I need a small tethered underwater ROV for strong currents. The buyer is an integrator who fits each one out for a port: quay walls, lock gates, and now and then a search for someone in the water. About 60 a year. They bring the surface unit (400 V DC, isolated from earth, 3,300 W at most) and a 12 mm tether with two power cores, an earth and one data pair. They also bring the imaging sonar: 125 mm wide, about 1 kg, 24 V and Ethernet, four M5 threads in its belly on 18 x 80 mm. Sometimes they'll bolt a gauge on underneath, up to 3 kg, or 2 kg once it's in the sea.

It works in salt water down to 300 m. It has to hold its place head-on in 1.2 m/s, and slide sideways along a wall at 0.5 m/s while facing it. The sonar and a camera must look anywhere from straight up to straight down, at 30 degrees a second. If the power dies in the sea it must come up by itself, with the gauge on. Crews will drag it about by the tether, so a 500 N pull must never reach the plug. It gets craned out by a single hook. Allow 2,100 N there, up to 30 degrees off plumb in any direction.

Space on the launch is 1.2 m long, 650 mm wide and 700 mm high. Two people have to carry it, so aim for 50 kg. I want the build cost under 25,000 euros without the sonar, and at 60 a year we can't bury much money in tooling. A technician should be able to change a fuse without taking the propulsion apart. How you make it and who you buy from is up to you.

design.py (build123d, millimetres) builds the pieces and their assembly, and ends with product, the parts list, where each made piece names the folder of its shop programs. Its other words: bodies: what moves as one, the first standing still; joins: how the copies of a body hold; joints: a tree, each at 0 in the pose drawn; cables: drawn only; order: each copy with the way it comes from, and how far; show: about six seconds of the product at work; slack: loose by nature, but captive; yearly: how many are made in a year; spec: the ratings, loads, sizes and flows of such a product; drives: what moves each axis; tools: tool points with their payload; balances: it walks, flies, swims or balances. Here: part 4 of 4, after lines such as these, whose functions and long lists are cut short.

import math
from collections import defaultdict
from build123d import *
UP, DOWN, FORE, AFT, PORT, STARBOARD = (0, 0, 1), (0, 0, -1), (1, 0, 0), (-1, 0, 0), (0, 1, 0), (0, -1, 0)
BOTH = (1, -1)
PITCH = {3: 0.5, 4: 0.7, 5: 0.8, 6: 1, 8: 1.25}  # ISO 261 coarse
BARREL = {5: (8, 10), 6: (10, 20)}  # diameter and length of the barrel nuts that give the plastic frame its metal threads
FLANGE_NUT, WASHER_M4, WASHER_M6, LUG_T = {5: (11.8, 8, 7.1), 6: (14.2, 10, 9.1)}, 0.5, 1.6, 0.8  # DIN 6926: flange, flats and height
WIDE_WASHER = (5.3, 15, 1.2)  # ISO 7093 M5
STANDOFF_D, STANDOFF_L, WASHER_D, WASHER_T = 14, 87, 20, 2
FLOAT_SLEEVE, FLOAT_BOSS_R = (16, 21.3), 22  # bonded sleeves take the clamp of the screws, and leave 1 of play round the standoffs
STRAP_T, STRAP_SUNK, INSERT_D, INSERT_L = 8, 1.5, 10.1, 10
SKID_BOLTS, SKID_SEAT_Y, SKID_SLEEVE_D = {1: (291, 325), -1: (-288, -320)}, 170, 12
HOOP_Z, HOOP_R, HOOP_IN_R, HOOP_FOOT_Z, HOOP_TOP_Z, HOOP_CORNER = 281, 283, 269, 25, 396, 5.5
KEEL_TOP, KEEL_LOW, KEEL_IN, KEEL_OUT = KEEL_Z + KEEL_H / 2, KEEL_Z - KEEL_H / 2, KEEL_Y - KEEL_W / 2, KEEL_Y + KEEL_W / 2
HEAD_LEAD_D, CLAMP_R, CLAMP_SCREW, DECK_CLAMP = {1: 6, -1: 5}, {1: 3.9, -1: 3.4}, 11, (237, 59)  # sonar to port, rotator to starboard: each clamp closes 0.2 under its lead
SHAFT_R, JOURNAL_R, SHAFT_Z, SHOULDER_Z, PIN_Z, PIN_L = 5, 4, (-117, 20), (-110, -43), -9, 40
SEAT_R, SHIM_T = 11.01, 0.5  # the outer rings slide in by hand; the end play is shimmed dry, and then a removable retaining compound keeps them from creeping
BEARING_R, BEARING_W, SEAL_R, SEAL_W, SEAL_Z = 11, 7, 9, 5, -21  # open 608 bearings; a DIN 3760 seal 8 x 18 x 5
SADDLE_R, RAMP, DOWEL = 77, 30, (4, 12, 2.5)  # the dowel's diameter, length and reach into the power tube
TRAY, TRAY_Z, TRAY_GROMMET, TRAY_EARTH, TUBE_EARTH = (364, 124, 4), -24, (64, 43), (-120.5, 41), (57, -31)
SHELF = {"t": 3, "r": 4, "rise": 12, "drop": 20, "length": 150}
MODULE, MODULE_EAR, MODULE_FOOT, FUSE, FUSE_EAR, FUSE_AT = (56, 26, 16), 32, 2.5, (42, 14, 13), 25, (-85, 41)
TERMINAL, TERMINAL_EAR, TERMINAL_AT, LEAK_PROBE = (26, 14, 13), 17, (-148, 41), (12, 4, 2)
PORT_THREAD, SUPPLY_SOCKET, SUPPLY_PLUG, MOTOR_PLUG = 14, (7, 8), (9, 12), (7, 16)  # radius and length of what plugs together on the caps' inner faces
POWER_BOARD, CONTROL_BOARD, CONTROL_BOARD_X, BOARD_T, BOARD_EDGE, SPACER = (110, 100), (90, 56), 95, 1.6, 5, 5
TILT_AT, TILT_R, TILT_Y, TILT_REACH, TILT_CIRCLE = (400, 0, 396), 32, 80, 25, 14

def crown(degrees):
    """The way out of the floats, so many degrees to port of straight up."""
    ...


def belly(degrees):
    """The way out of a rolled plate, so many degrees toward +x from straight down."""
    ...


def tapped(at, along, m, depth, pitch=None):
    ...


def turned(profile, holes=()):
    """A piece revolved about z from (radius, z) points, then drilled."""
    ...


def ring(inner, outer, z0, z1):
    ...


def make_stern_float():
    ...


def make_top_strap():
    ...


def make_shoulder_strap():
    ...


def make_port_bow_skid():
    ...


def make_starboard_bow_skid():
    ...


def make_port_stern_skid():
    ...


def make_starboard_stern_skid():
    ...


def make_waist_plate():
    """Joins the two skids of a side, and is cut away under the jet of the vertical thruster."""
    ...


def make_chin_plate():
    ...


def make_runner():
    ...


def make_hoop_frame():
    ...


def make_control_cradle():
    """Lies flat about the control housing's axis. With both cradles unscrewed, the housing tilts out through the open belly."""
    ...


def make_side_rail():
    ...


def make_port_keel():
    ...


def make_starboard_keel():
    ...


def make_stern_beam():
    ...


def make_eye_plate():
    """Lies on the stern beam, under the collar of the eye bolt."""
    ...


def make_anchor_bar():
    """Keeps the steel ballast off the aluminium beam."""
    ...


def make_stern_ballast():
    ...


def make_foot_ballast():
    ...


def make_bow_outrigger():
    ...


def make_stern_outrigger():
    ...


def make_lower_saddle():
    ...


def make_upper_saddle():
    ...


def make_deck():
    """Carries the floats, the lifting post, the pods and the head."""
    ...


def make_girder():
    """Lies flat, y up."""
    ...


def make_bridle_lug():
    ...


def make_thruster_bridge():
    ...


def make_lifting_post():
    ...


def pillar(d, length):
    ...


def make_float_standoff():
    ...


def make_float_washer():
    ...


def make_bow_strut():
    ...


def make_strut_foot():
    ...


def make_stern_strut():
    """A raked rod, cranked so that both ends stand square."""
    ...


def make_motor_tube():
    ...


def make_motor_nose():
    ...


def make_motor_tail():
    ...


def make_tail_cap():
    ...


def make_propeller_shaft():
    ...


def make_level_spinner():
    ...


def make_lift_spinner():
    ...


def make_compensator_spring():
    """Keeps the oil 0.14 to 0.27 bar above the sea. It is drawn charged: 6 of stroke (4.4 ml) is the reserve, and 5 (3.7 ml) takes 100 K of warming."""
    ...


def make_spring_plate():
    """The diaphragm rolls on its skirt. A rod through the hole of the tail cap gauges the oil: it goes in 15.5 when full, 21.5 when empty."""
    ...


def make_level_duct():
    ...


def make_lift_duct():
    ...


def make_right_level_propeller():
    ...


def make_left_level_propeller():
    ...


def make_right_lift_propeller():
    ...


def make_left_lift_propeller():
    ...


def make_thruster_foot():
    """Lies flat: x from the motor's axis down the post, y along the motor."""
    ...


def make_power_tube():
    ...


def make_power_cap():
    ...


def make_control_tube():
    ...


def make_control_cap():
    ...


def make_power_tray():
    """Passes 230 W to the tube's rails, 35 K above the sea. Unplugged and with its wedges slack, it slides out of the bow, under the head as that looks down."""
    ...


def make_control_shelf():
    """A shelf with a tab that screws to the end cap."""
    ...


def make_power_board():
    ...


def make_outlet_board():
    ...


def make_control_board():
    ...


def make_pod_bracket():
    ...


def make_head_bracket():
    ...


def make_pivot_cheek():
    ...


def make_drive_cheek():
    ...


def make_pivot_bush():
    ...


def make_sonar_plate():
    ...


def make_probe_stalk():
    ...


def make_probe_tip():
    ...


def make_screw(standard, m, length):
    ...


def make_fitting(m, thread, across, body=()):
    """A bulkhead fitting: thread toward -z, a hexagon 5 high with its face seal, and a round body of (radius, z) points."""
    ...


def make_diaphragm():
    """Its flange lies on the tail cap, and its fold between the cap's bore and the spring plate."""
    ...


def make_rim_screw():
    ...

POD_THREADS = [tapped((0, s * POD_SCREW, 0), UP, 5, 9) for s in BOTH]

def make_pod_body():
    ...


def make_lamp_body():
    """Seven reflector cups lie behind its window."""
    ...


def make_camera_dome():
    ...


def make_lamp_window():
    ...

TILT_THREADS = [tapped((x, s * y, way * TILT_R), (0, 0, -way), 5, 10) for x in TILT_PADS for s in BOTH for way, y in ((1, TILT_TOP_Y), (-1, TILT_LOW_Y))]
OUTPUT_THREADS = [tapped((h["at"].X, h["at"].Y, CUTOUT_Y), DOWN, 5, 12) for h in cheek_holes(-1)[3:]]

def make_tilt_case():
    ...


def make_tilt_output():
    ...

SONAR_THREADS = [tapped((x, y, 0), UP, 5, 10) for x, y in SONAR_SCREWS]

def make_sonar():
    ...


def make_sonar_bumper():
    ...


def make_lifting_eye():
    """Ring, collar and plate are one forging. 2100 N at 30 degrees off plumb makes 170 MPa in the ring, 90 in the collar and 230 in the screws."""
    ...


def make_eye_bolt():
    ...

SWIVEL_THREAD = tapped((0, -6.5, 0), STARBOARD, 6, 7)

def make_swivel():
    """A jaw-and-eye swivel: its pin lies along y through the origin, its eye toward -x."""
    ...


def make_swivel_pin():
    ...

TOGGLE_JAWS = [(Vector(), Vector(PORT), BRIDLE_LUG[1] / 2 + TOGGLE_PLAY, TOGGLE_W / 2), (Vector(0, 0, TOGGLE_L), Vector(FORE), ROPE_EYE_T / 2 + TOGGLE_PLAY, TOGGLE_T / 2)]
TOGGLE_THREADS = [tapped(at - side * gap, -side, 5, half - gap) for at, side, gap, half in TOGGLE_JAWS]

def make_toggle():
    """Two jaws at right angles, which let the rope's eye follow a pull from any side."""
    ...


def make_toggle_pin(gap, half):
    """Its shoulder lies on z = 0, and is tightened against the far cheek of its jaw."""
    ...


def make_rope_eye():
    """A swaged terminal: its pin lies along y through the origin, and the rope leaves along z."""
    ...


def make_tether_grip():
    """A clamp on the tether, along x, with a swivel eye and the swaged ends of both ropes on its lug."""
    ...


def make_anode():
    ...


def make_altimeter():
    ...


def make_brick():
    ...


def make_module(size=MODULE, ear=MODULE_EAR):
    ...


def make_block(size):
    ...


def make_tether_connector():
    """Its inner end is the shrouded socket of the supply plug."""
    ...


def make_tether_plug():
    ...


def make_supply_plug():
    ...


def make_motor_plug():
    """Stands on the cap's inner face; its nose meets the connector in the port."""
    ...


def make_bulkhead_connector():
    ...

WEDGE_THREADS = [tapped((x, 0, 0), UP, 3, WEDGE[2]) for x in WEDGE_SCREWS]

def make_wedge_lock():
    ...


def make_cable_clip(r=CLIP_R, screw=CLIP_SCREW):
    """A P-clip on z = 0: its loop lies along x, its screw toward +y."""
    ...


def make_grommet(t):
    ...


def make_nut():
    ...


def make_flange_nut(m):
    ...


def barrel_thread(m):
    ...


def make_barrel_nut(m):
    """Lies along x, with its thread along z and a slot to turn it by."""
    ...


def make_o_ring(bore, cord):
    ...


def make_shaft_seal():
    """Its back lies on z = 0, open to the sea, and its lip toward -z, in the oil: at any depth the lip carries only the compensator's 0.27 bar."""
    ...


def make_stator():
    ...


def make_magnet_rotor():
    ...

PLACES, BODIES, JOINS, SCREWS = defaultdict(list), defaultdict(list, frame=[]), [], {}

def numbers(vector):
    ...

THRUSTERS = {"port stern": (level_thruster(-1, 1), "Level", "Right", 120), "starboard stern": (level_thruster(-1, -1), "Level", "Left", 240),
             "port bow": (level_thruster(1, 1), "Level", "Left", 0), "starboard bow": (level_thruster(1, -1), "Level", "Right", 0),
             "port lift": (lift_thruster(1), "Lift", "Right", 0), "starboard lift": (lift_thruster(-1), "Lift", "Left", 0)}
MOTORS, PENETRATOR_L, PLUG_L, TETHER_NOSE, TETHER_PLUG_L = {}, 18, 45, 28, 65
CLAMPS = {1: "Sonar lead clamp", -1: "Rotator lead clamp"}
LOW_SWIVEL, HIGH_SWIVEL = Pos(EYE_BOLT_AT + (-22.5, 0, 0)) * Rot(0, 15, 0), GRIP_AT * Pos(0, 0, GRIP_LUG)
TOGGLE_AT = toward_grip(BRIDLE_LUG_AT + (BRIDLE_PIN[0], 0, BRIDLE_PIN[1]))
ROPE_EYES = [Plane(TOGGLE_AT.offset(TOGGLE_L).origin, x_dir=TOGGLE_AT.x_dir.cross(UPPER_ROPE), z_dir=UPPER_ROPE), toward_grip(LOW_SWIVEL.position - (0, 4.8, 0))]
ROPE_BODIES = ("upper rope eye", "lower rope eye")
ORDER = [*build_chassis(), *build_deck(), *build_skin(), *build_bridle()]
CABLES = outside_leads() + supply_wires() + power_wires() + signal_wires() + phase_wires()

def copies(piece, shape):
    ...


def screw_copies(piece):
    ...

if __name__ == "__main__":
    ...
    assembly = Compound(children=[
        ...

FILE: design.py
        *copies("Stern float", make_stern_float()),  # Stern float
        *copies("Port bow skid", make_port_bow_skid()),  # Port bow skid
        *copies("Starboard bow skid", make_starboard_bow_skid()),  # Starboard bow skid
        *copies("Port stern skid", make_port_stern_skid()),  # Port stern skid
        *copies("Starboard stern skid", make_starboard_stern_skid()),  # Starboard stern skid
        *copies("Waist plate", make_waist_plate()),  # Waist plate
        *copies("Chin plate", make_chin_plate()),  # Chin plate
        *copies("Hoop frame", make_hoop_frame()),  # Hoop frame
        *copies("Control cradle", make_control_cradle()),  # Control cradle
        *copies("Top strap", make_top_strap()),  # Top strap
        *copies("Shoulder strap", make_shoulder_strap()),  # Shoulder strap
        *copies("Side rail", make_side_rail()),  # Side rail
        *copies("Bow outrigger", make_bow_outrigger()),  # Bow outrigger
        *copies("Stern outrigger", make_stern_outrigger()),  # Stern outrigger
        *copies("Deck", make_deck()),  # Deck
        *copies("Lifting post", make_lifting_post()),  # Lifting post
        *copies("Float standoff", make_float_standoff()),  # Float standoff
        *copies("Motor tube", make_motor_tube()),  # Motor tube
        *copies("Motor nose", make_motor_nose()),  # Motor nose
        *copies("Motor tail", make_motor_tail()),  # Motor tail
        *copies("Thruster foot", make_thruster_foot()),  # Thruster foot
        *copies("Power tube", make_power_tube()),  # Power tube
        *copies("Power cap", make_power_cap()),  # Power cap
        *copies("Control tube", make_control_tube()),  # Control tube
        *copies("Control cap", make_control_cap()),  # Control cap
        *copies("Pivot cheek", make_pivot_cheek()),  # Pivot cheek
        *copies("Drive cheek", make_drive_cheek()),  # Drive cheek
        *copies("Sonar plate", make_sonar_plate()),  # Sonar plate
        *copies("Thruster bridge", make_thruster_bridge()),  # Thruster bridge
        *copies("Pod bracket", make_pod_bracket()),  # Pod bracket
        *copies("Head bracket", make_head_bracket()),  # Head bracket
        *copies("Control shelf", make_control_shelf()),  # Control shelf
        *copies("Power tray", make_power_tray()),  # Power tray
        *copies("Girder", make_girder()),  # Girder
        *copies("Bridle lug", make_bridle_lug()),  # Bridle lug
        *copies("Stern beam", make_stern_beam()),  # Stern beam
        *copies("Eye plate", make_eye_plate()),  # Eye plate
        *copies("Anchor bar", make_anchor_bar()),  # Anchor bar
        *copies("Runner", make_runner()),  # Runner
        *copies("Stern ballast", make_stern_ballast()),  # Stern ballast
        *copies("Foot ballast", make_foot_ballast()),  # Foot ballast
        *copies("Stern strut", make_stern_strut()),  # Stern strut
        *copies("Bow strut", make_bow_strut()),  # Bow strut
        *copies("Strut foot", make_strut_foot()),  # Strut foot
        *copies("Float washer", make_float_washer()),  # Float washer
        *copies("Propeller shaft", make_propeller_shaft()),  # Propeller shaft
        *copies("Spring plate", make_spring_plate()),  # Spring plate
        *copies("Probe stalk", make_probe_stalk()),  # Probe stalk
        *copies("Compensator spring", make_compensator_spring()),  # Compensator spring
        *copies("Port keel", make_port_keel()),  # Port keel
        *copies("Starboard keel", make_starboard_keel()),  # Starboard keel
        *copies("Lower saddle", make_lower_saddle()),  # Lower saddle
        *copies("Upper saddle", make_upper_saddle()),  # Upper saddle
        *copies("Tail cap", make_tail_cap()),  # Tail cap
        *copies("Level spinner", make_level_spinner()),  # Level spinner
        *copies("Lift spinner", make_lift_spinner()),  # Lift spinner
        *copies("Pivot bush", make_pivot_bush()),  # Pivot bush
        *copies("Probe tip", make_probe_tip()),  # Probe tip
        *copies("Level duct", make_level_duct()),  # Level duct
        *copies("Lift duct", make_lift_duct()),  # Lift duct
        *copies("Right level propeller", make_right_level_propeller()),  # Right level propeller
        *copies("Left level propeller", make_left_level_propeller()),  # Left level propeller
        *copies("Right lift propeller", make_right_lift_propeller()),  # Right lift propeller
        *copies("Left lift propeller", make_left_lift_propeller()),  # Left lift propeller
        *copies("Power board", make_power_board()),  # Power board
        *copies("Outlet board", make_outlet_board()),  # Outlet board
        *copies("Control board", make_control_board()),  # Control board
        *screw_copies("Button screw M3x8"),  # Button screw M3x8
        *screw_copies("Button screw M5x8"),  # Button screw M5x8
        *screw_copies("Button screw M5x10"),  # Button screw M5x10
        *screw_copies("Button screw M5x12"),  # Button screw M5x12
        *screw_copies("Button screw M5x20"),  # Button screw M5x20
        *screw_copies("Button screw M5x45"),  # Button screw M5x45
        *screw_copies("Button screw M8x20"),  # Button screw M8x20
        *screw_copies("Cap screw M3x6"),  # Cap screw M3x6
        *screw_copies("Cap screw M3x10"),  # Cap screw M3x10
        *screw_copies("Cap screw M3x16"),  # Cap screw M3x16
        *screw_copies("Cap screw M3x25"),  # Cap screw M3x25
        *screw_copies("Cap screw M4x6"),  # Cap screw M4x6
        *screw_copies("Cap screw M4x8"),  # Cap screw M4x8
        *screw_copies("Cap screw M4x16"),  # Cap screw M4x16
        *screw_copies("Cap screw M4x20"),  # Cap screw M4x20
        *screw_copies("Cap screw M4x30"),  # Cap screw M4x30
        *screw_copies("Cap screw M5x12"),  # Cap screw M5x12
        *screw_copies("Cap screw M5x16"),  # Cap screw M5x16
        *screw_copies("Cap screw M5x20"),  # Cap screw M5x20
        *screw_copies("Cap screw M5x35"),  # Cap screw M5x35
        *screw_copies("Cap screw M5x50"),  # Cap screw M5x50
        *screw_copies("Cap screw M6x16"),  # Cap screw M6x16
        *screw_copies("Cap screw M6x30"),  # Cap screw M6x30
        *screw_copies("Cap screw M6x35"),  # Cap screw M6x35
        *screw_copies("Cap screw M6x40"),  # Cap screw M6x40
        *screw_copies("Cap screw M6x45"),  # Cap screw M6x45
        *screw_copies("Cap screw M6x50"),  # Cap screw M6x50
        *screw_copies("Cap screw M6x60"),  # Cap screw M6x60
        *screw_copies("Cap screw M6x70"),  # Cap screw M6x70
        *screw_copies("Cap screw M8x16"),  # Cap screw M8x16
        *screw_copies("Countersunk screw M3x8"),  # Countersunk screw M3x8
        *screw_copies("Countersunk screw M4x10"),  # Countersunk screw M4x10
        *screw_copies("Countersunk screw M5x16"),  # Countersunk screw M5x16
        *screw_copies("Countersunk screw M5x30"),  # Countersunk screw M5x30
        *screw_copies("Countersunk screw M5x45"),  # Countersunk screw M5x45
        *screw_copies("Countersunk screw M6x16"),  # Countersunk screw M6x16
        *screw_copies("Countersunk screw M6x20"),  # Countersunk screw M6x20
        *screw_copies("Countersunk screw M6x40"),  # Countersunk screw M6x40
        *copies("Nut M5", make_nut()),  # Nut M5
        *copies("Flange nut M5", make_flange_nut(5)),  # Flange nut M5
        *copies("Flange nut M6", make_flange_nut(6)),  # Flange nut M6
        *copies("Barrel nut M5", make_barrel_nut(5)),  # Barrel nut M5
        *copies("Barrel nut M6", make_barrel_nut(6)),  # Barrel nut M6
        *copies("Rim screw", make_rim_screw()),  # Rim screw
        *copies("Housing dowel", turned(pillar(*DOWEL[:2]))),  # Housing dowel
        *copies("Frame washer", turned(ring(3.2, 7, 0, WASHER_M6))),  # Frame washer
        *copies("Wide washer M5", turned(ring(WIDE_WASHER[0] / 2, WIDE_WASHER[1] / 2, 0, WIDE_WASHER[2]))),  # Wide washer M5
        *copies("Float sleeve", turned(ring(FLOAT_SLEEVE[0] / 2, FLOAT_SLEEVE[1] / 2, 0, STANDOFF_L))),  # Float sleeve
        *copies("Bonding lug", turned(ring(2.65, 5.5, 0, LUG_T))),  # Bonding lug
        *copies("Bonding terminal", turned(ring(2.15, 4.5, 0, 2))),  # Bonding terminal
        *copies("Stud M6x20", turned(ring(0, 3, -20, 0))),  # Stud M6x20
        *copies("Insert", turned(ring(2.5, 5, -INSERT_L, 0))),  # Insert
        *copies("Locking screw", make_screw("ISO4762", 4, 20)),  # Locking screw
        *copies("Bearing shim", turned(ring(7.5, 10.5, 0, SHIM_T))),  # Bearing shim
        *copies("Skid sleeve", turned(ring(3.2, SKID_SLEEVE_D / 2, 0, SKID_SEAT_Y - KEEL_OUT))),  # Skid sleeve
        *copies("Wedge lock", make_wedge_lock()),  # Wedge lock
        *copies("Input fuse", make_module(FUSE, FUSE_EAR)),  # Input fuse
        *copies("Earth terminal", turned(ring(2.15, 4.5, 0, 2))),  # Earth terminal
        *copies("Washer M4", turned(ring(2.15, 4, 0, WASHER_M4))),  # Washer M4
        *copies("Cable clip", make_cable_clip()),  # Cable clip
        *copies("Sonar lead clamp", make_cable_clip(CLAMP_R[1], CLAMP_SCREW)),  # Sonar lead clamp
        *copies("Rotator lead clamp", make_cable_clip(CLAMP_R[-1], CLAMP_SCREW)),  # Rotator lead clamp
        *copies("Power grommet", make_grommet(TRAY[2])),  # Power grommet
        *copies("Control grommet", make_grommet(SHELF["t"])),  # Control grommet
        *copies("Board spacer", turned(ring(1.6, 3, 0, SPACER))),  # Board spacer
        *copies("Washer M6", turned(ring(3.2, 5.5, 0, WASHER_M6))),  # Washer M6
        *copies("Drive pin", turned(pillar(3, PIN_L))),  # Drive pin
        *copies("Bearing outer ring", turned(ring(6.55, BEARING_R, 0, BEARING_W))),  # Bearing outer ring
        *copies("Bearing inner ring", turned(ring(JOURNAL_R, 6.25, 0, BEARING_W))),  # Bearing inner ring
        *copies("Motor O-ring", make_o_ring(45, 2)),  # Motor O-ring
        *copies("Power O-ring", make_o_ring(137, 3)),  # Power O-ring
        *copies("Control O-ring", make_o_ring(81, 3)),  # Control O-ring
        *copies("Shaft seal", make_shaft_seal()),  # Shaft seal
        *copies("Diaphragm", make_diaphragm()),  # Diaphragm
        *copies("Stator", make_stator()),  # Stator
        *copies("Magnet rotor", make_magnet_rotor()),  # Magnet rotor
        *copies("Penetrator", make_fitting(10, 8, 13, [(6, 5), (6, 13), (4.5, PENETRATOR_L)])),  # Penetrator
        *copies("Oil plug", make_screw("ISO7380", 4, 6)),  # Oil plug
        *copies("Fill valve", make_fitting(5, 6, 8, [(3, 5), (3, 7)])),  # Fill valve
        *copies("Bulkhead connector", make_bulkhead_connector()),  # Bulkhead connector
        *copies("Motor connector", make_bulkhead_connector()),  # Motor connector
        *copies("Tether connector", make_tether_connector()),  # Tether connector
        *copies("Tether plug", make_tether_plug()),  # Tether plug
        *copies("Vent plug", make_fitting(16, PORT_THREAD, 22, [(7, 5), (7, 12)])),  # Vent plug
        *copies("Small vent plug", make_fitting(12, PORT_THREAD, 17, [(6, 5), (6, 10)])),  # Small vent plug
        *copies("Depth gauge", make_fitting(12, PORT_THREAD, 17, [(8, 5), (8, 20)])),  # Depth gauge
        *copies("Thermometer", make_fitting(12, PORT_THREAD, 17, [(3, 5), (3, 25)])),  # Thermometer
        *copies("Bus converter", make_brick()),  # Bus converter
        *copies("Motor driver", make_module()),  # Motor driver
        *copies("Motor plug", make_motor_plug()),  # Motor plug
        *copies("Supply terminal", make_module(TERMINAL, TERMINAL_EAR)),  # Supply terminal
        *copies("Supply plug", make_supply_plug()),  # Supply plug
        *copies("Leak probe", make_block(LEAK_PROBE)),  # Leak probe
        *copies("Auxiliary converter", make_module()),  # Auxiliary converter
        *copies("Tether modem", make_module()),  # Tether modem
        *copies("Tilt actuator case", make_tilt_case()),  # Tilt actuator case
        *copies("Tilt actuator output", make_tilt_output()),  # Tilt actuator output
        *copies("Sonar", make_sonar()),  # Sonar
        *copies("Sonar bumper", make_sonar_bumper()),  # Sonar bumper
        *copies("Camera", make_pod_body()),  # Camera
        *copies("Camera dome", make_camera_dome()),  # Camera dome
        *copies("Lamp", make_lamp_body()),  # Lamp
        *copies("Lamp window", make_lamp_window()),  # Lamp window
        *copies("Altimeter", make_altimeter()),  # Altimeter
        *copies("Anode", make_anode()),  # Anode
        *copies("Lifting eye", make_lifting_eye()),  # Lifting eye
        *copies("Eye bolt", make_eye_bolt()),  # Eye bolt
        *copies("Swivel", make_swivel()),  # Swivel
        *copies("Swivel pin", make_swivel_pin()),  # Swivel pin
        *copies("Toggle", make_toggle()),  # Toggle
        *copies("Lug pin", make_toggle_pin(*TOGGLE_JAWS[0][2:])),  # Lug pin
        *copies("Eye pin", make_toggle_pin(*TOGGLE_JAWS[1][2:])),  # Eye pin
        *copies("Rope eye", make_rope_eye()),  # Rope eye
        *copies("Tether grip", make_tether_grip()),  # Tether grip
    ])


def threads(holes):
    return [{"male": False, "d": h["tap"], "pitch": h["pitch"], "from": numbers(h["at"]), "to": numbers(h["at"] + h["along"] * h["tap_depth"])} for h in holes]


def stud(d, pitch, length):
    return [{"male": True, "d": d, "pitch": pitch, "from": [0, 0, 0], "to": [0, 0, -length]}]


def unit(name, material, finish, grams, thread=None):
    return {"bought": name, "material": material, "finish": finish, "grams": grams, **({"threads": thread} if thread else {})}


ALUMINIUM, SHEET, CAST_ALLOY = "aluminium 6061-T6", "aluminium 5052-H32", "aluminium A356"
STAINLESS, ACETAL, NYLON = "stainless steel 316", "acetal (POM)", "PA6-GF30"
YELLOW, BLACK, ANODISED, STEEL = "#f7e21c", "#1c1c1e plastic", "black anodised", "stainless steel"
MADE = [("foam", YELLOW + " paint", ["Bow float", "Stern float", "Port bow skid", "Starboard bow skid", "Port stern skid", "Starboard stern skid"]),
        ("ASA", YELLOW + " plastic", ["Waist plate", "Chin plate"]),
        ("HDPE", BLACK, ["Hoop frame", "Control cradle", "Top strap", "Shoulder strap"]),
        (ALUMINIUM, ANODISED, ["Girder", "Bow outrigger", "Stern outrigger", "Stern beam", "Tail cap",
                               "Deck", "Lifting post", "Float standoff", "Motor tube", "Motor nose", "Motor tail", "Thruster foot",
                               "Power tube", "Power cap", "Control tube", "Control cap", "Pivot cheek", "Drive cheek", "Sonar plate"]),
        (SHEET, ANODISED, ["Thruster bridge", "Pod bracket", "Head bracket"]),
        (SHEET, "aluminium", ["Control shelf"]), (ALUMINIUM, "aluminium", ["Power tray", "Bow strut", "Strut foot"]),
        (STAINLESS, STEEL, ["Runner", "Stern ballast", "Foot ballast", "Stern strut", "Eye plate", "Float washer", "Propeller shaft", "Bridle lug", "Probe stalk"]),
        ("stainless steel 304", STEEL, ["Compensator spring"]),
        (ACETAL, BLACK, ["Port keel", "Starboard keel", "Lower saddle", "Upper saddle", "Side rail", "Anchor bar", "Spring plate", "Level spinner", "Lift spinner", "Pivot bush"]),
        (ACETAL, "#1d3a24 plastic", ["Probe tip"]),
        (NYLON, BLACK, ["Level duct", "Lift duct"]),
        (CAST_ALLOY, "#1c1c1e paint", ["Right level propeller", "Left level propeller", "Right lift propeller", "Left lift propeller"]),
        ("FR4", "green plastic", ["Power board", "Outlet board", "Control board"])]
MOTOR = "frameless brushless motor 48 x 51, 48 V 500 W, 4000 rpm"
ACTUATOR = "subsea rotator 24 V 20 W, RS-485: brushless motor, strain wave reducer 100:1, absolute encoder, in compensated oil"
SONAR, CAMERA = "multibeam imaging sonar 24 V 25 W, 100BASE-TX, 300 m", "subsea network camera 24 V 4 W, 100BASE-TX, 300 m"
LAMP = "subsea LED lamp 24 V 20 W, dimmable by RS-485, 300 m"
DRIVER = "sensorless brushless motor driver 48 V 25 A, isolated RS-485, with current limit set by the bus, overload trip and bus time-out"
MOTOR_CONNECTOR = "three-pole bulkhead connector M12 x 1.5, 300 V 25 A, with its keyed plugs, wet-mate outside and latched inside"
SUPPLY = "five-pole bulkhead connector M16 x 1.5, 600 V 15 A, shrouded, earth leading, with its keyed plugs"
TOGGLE = "double-jaw rigging toggle 6 mm with two shouldered screw pins, 250 kg"
BOUGHT = {
    **{name: {"bought": f"{standard} M{m}x{length}", "material": STAINLESS, "finish": STEEL if m == 8 else "blackened steel"} for name, (standard, m, length) in SCREWS.items()},
    "Nut M5": {"bought": "ISO7040 M5", "material": STAINLESS}, "Stud M6x20": {"bought": "ROD M6x20", "material": STAINLESS},
    **{f"Flange nut M{m}": unit(f"flanged lock nut M{m}, DIN 6926, A4", STAINLESS, "blackened steel", grams, threads([tapped((0, 0, 0), UP, m, FLANGE_NUT[m][2])])) for m, grams in ((5, 2), (6, 3.6))},
    **{f"Barrel nut M{m}": unit(f"barrel nut M{m}, {BARREL[m][0]} x {BARREL[m][1]}, A4", STAINLESS, "blackened steel", grams, threads([barrel_thread(m)])) for m, grams in ((5, 2.8), (6, 10))},
    "Rim screw": {"bought": "TAPPING 2.2x6.5", "material": STAINLESS, "finish": STEEL}, "Housing dowel": {"bought": "ISO2338 4x12", "material": STAINLESS},
    "Frame washer": unit("washer 6.4 x 14 x 1.6, A4", STAINLESS, "blackened steel", 1.5),
    "Wide washer M5": unit("large washer ISO 7093, 5.3 x 15 x 1.2, A4", STAINLESS, "blackened steel", 1.5),
    "Float sleeve": unit("round spacer 16 x 21.3 x 87, of half-inch pipe", "PVC", "dark grey plastic", 19),
    "Bonding lug": unit("ring terminal M5, A4", STAINLESS, STEEL, 0.6), "Bonding terminal": unit("ring terminal M4 with toothed washer, A4", STAINLESS, STEEL, 0.9),
    "Insert": unit("bond-in threaded bush M5, 10 x 10", STAINLESS, STEEL, 4.5, threads([tapped((0, 0, 0), DOWN, 5, INSERT_L)])),
    "Locking screw": unit("self-locking cap screw M4 x 20 with nylon patch, DIN 267-28, A4", STAINLESS, "blackened steel", 2.6, stud(4, 0.7, 20)),
    "Bearing shim": unit("shim washers DIN 988 15 x 21, a pack of 0.5", "steel C45", "steel", 0.7),
    "Skid sleeve": unit("round spacer 6.4 x 12 x 45", NYLON, BLACK, 5),

    "Wedge lock": unit("wedge-lock card clamp 6.35 x 300", ALUMINIUM, ANODISED, 36, threads(WEDGE_THREADS)),
    "Input fuse": unit("covered fuse holder with a fuse 6.3 x 32, 12 A 500 V DC", "PBT-GF30 V0", BLACK, 14),
    "Earth terminal": unit("earth ring terminal M4 with toothed washer", "copper", "steel", 1),
    "Washer M4": unit("small washer 4.3 x 8 x 0.5, A4", STAINLESS, STEEL, 0.15), "Cable clip": unit("cable clamp, P-clip 14 mm", "PA6", BLACK, 1),
    **{CLAMPS[s]: unit(f"cable clamp, P-clip for {HEAD_LEAD_D[s]} mm cable", "PA6", BLACK, 0.5) for s in BOTH},
    **{f"{kind} grommet": unit(f"grommet for a 14 mm hole in {t} mm sheet", "rubber EPDM", "black rubber", 0.5) for kind, t in (("Power", TRAY[2]), ("Control", SHELF["t"]))},
    "Board spacer": unit("round spacer 3.2 x 6 x 5", ALUMINIUM, "aluminium", 0.3),
    "Washer M6": unit("small washer 6.4 x 11 x 1.6, A4", STAINLESS, STEEL, 0.8),
    "Drive pin": unit("centre-grooved pin 3 x 40, ISO 8742", STAINLESS, STEEL, 2.2),
    "Bearing outer ring": {"bought": "BEARING 608"}, "Bearing inner ring": {"bought": "BEARING 608"},
    **{f"{kind} O-ring": {"bought": f"ORING {size}", "material": "rubber NBR"} for kind, size in (("Motor", "45x2"), ("Power", "137x3"), ("Control", "81x3"))},
    "Shaft seal": unit("rotary shaft seal DIN 3760 8 x 18 x 5", "rubber FKM", "black rubber", 2),
    "Diaphragm": unit("rolling diaphragm for a 34 bore and a 27 piston, stroke 12", "rubber NBR", "black rubber", 2),
    "Stator": unit(MOTOR, "electrical steel M270-35A", "copper", 400), "Magnet rotor": unit(MOTOR, "steel C45", "steel", 150),
    "Penetrator": unit("potted cable penetrator M10 x 1 with face seal", ALUMINIUM, ANODISED, 8, stud(10, 1, 8)),
    "Oil plug": unit("sealing screw M4 x 6 with an O-ring under its head, A4", STAINLESS, "blackened steel", 1, stud(4, 0.7, 6)),
    "Fill valve": unit("filling nipple M5 with ball check valve, bonded seal and cap", STAINLESS, "blackened steel", 3.5, stud(5, 0.8, 6)),
    "Bulkhead connector": unit("six-pole wet-mate bulkhead connector M12 x 1.5, 300 V 5 A, Cat 5, with its keyed plug", "rubber CR", "black rubber", 60, stud(12, 1.5, PORT_THREAD)),
    "Motor connector": unit(MOTOR_CONNECTOR, "rubber CR", "black rubber", 60, stud(12, 1.5, PORT_THREAD)), "Motor plug": unit(MOTOR_CONNECTOR, "PA6 V0", "yellow plastic", 5),
    "Tether connector": unit(SUPPLY, STAINLESS, BLACK, 110, stud(16, 1.5, PORT_THREAD)),
    "Tether plug": unit(SUPPLY, STAINLESS, BLACK, 115), "Supply plug": unit(SUPPLY, "PBT-GF30 V0", BLACK, 6),
    "Vent plug": unit("vent plug M16 x 1.5 with O-ring", STAINLESS, "blackened steel", 40, stud(16, 1.5, PORT_THREAD)),
    "Small vent plug": unit("vent plug M12 x 1.5 with O-ring", STAINLESS, "blackened steel", 22, stud(12, 1.5, PORT_THREAD)),
    "Depth gauge": unit("pressure sensor 40 bar, 24 V, RS-485, M12 x 1.5", STAINLESS, "blackened steel", 45, stud(12, 1.5, PORT_THREAD)),
    "Thermometer": unit("water temperature probe 24 V, RS-485, M12 x 1.5", STAINLESS, "blackened steel", 30, stud(12, 1.5, PORT_THREAD)),
    "Bus converter": unit("full-brick DC converter 400 V to 48 V 1200 W, current sharing, limited to 27 A", ALUMINIUM, "aluminium", 240),
    "Motor driver": unit(DRIVER, ALUMINIUM, "blue paint", 50),
    "Supply terminal": unit("covered three-pole terminal block 600 V 15 A", "PBT-GF30 V0", BLACK, 9),
    "Leak probe": unit("self-adhesive leak probe with its lead and plug", "FR4", "green plastic", 0.2),
    "Auxiliary converter": unit("isolated DC converter 48 V to 24 V 200 W", ALUMINIUM, "aluminium", 60),
    "Tether modem": unit("two-wire tether modem with five-port 100BASE-TX switch and isolated RS-485 port, 48 V 5 W", ALUMINIUM, "dark grey paint", 40),
    "Tilt actuator case": unit(ACTUATOR, ALUMINIUM, ANODISED, 1400, threads(TILT_THREADS)),
    "Tilt actuator output": unit(ACTUATOR, STAINLESS, STEEL, 190, threads(OUTPUT_THREADS)),
    "Sonar": unit(SONAR, ALUMINIUM, ANODISED, 950, threads(SONAR_THREADS)), "Sonar bumper": unit(SONAR, "PA6", "#2a86d8 plastic", 20),
    "Camera": unit(CAMERA, ALUMINIUM, ANODISED, 380, threads(POD_THREADS)), "Camera dome": unit(CAMERA, "glass", "clear", 25),
    "Lamp": unit(LAMP, ALUMINIUM, ANODISED, 380, threads(POD_THREADS)), "Lamp window": unit(LAMP, "glass", "clear", 19),
    "Altimeter": unit("echo-sounder altimeter 24 V 2 W, RS-485", ALUMINIUM, ANODISED, 190, stud(8, 1.25, 16)),
    "Anode": unit("zinc plate anode 80 x 36 x 6", "zinc", "zinc", 118),
    "Lifting eye": unit("forged collar pad eye with square plate, ring 66 x 12, 250 kg to 30 degrees off plumb", STAINLESS, STEEL, 205),
    "Eye bolt": unit("eye bolt M6 with a 10 mm neck", STAINLESS, STEEL, 24, stud(6, 1, 12)),
    "Swivel": unit("jaw-and-eye swivel 6 mm", STAINLESS, STEEL, 40, threads([SWIVEL_THREAD])),
    "Swivel pin": unit("shackle pin M6", STAINLESS, STEEL, 10, stud(6, 1, 27)),
    "Toggle": unit(TOGGLE, STAINLESS, STEEL, 30, threads(TOGGLE_THREADS)),
    **{name: unit(TOGGLE, STAINLESS, STEEL, grams, stud(5, PITCH[5], h["tap_depth"])) for name, grams, h in zip(("Lug pin", "Eye pin"), (5, 4), TOGGLE_THREADS)},
    "Rope eye": unit("swaged eye terminal for 2.5 mm wire rope", STAINLESS, STEEL, 6),
    "Tether grip": unit("cable strain clamp with swivel eye and two swaged rope ends, for 12 mm cable", STAINLESS, STEEL, 120)}

product = {
    "name": "Tethered strong-current ROV",
    "yearly": 60,
    "pieces": {**{name: {"folder": name.lower().replace(" ", "_"), "material": material, "finish": finish} for material, finish, names in MADE for name in names}, **BOUGHT},
    "bodies": dict(BODIES),
    "joins": JOINS,
    "joints": [*({"name": name, "type": "hinge", "on": "frame", "moves": name + " rotor", "at": numbers(plane.origin), "axis": numbers(plane.z_dir)} for name, (plane, *_) in THRUSTERS.items()),
               {"name": "tilt", "type": "hinge", "on": "frame", "moves": "head", "at": TILT_AT, "axis": PORT, "range": [-90, 90]},
               {"name": "swivel", "type": "hinge", "on": "frame", "moves": "swivel", "at": numbers(LOW_SWIVEL.position), "axis": PORT, "slack": True},
               {"name": "toggle", "type": "hinge", "on": "frame", "moves": "toggle", "at": numbers(TOGGLE_AT.origin), "axis": PORT, "slack": True},
               *({"name": body, "type": "hinge", "on": link, "moves": body, "at": numbers(eye.origin), "axis": numbers(eye.y_dir), "slack": True}
                 for body, link, eye in zip(ROPE_BODIES, ("toggle", "swivel"), ROPE_EYES))],
    # Estimated at the bollard: a level propeller takes the rated 1.2 N m at 3500 rpm, for about 110 N; a lift propeller 0.8 N m at 4000 rpm, for about 85 N
    "drives": [*({"joint": name, "by": MOTORS[name], "rated": 1.2, "peak": 2, "speed": 24000} for name in THRUSTERS),
               # 30 degrees a second is 500 rpm at the motor, and 3 W at the rated torque
               {"joint": "tilt", "by": ["Tilt actuator output-1", "Tilt actuator case-1"], "rated": 6, "peak": 16, "speed": 30}],
    # A payload of 3 kg, 2 kg in the sea, is bolted under both hoops in place of the four feet, below the centre of buoyancy
    "tools": [{"on": "Hoop frame-1", "at": [0, 0, HOOP_FOOT_Z], "payload_kg": 3}],
    # It swims: with syntactic foam, oil and cables it weighs 57.1 kg and displaces 57.9 l, so it floats about a degree off level with 0.8 kg of lift in fresh water,
    # its centre of buoyancy 41 above that of gravity
    "balances": True,
    "cables": CABLES,
    "order": ORDER,
    "show": [{"move": {"port lift": 1080, "starboard lift": -1080, "tilt": -28}, "seconds": 1.5},
             {"light": True, "seconds": 0.5},
             {"move": {**{name: (1 if hand == "Right" else -1) * (2160 if kind == "Lift" else 1800) for name, (_, kind, hand, _) in THRUSTERS.items()}, "tilt": 64}, "seconds": 3.2, "steady": True},
             {"move": {"port stern": 2520, "starboard stern": -1080, "port bow": -2520, "starboard bow": 1080, "tilt": 36}, "seconds": 1.5}],
    "spec": {"grams": 50000, "size": [None, 564, None], "volts": 400, "watts": 3300, "ip": 68,
             "loads": [*({"on": "Lifting eye-1", "newtons": 2100, "way": numbers(way)} for way in (UP, crown(30), -belly(30))), {"on": "Eye bolt-1", "newtons": 500, "way": AFT},
                       # the two ropes' shares when the vehicle is hauled out by its tether
                       *({"on": copy, "newtons": share, "way": numbers(eye.z_dir)} for copy, share, eye in zip(("Bridle lug-1", "Eye bolt-1"), (600, 260), ROPE_EYES))]},
}
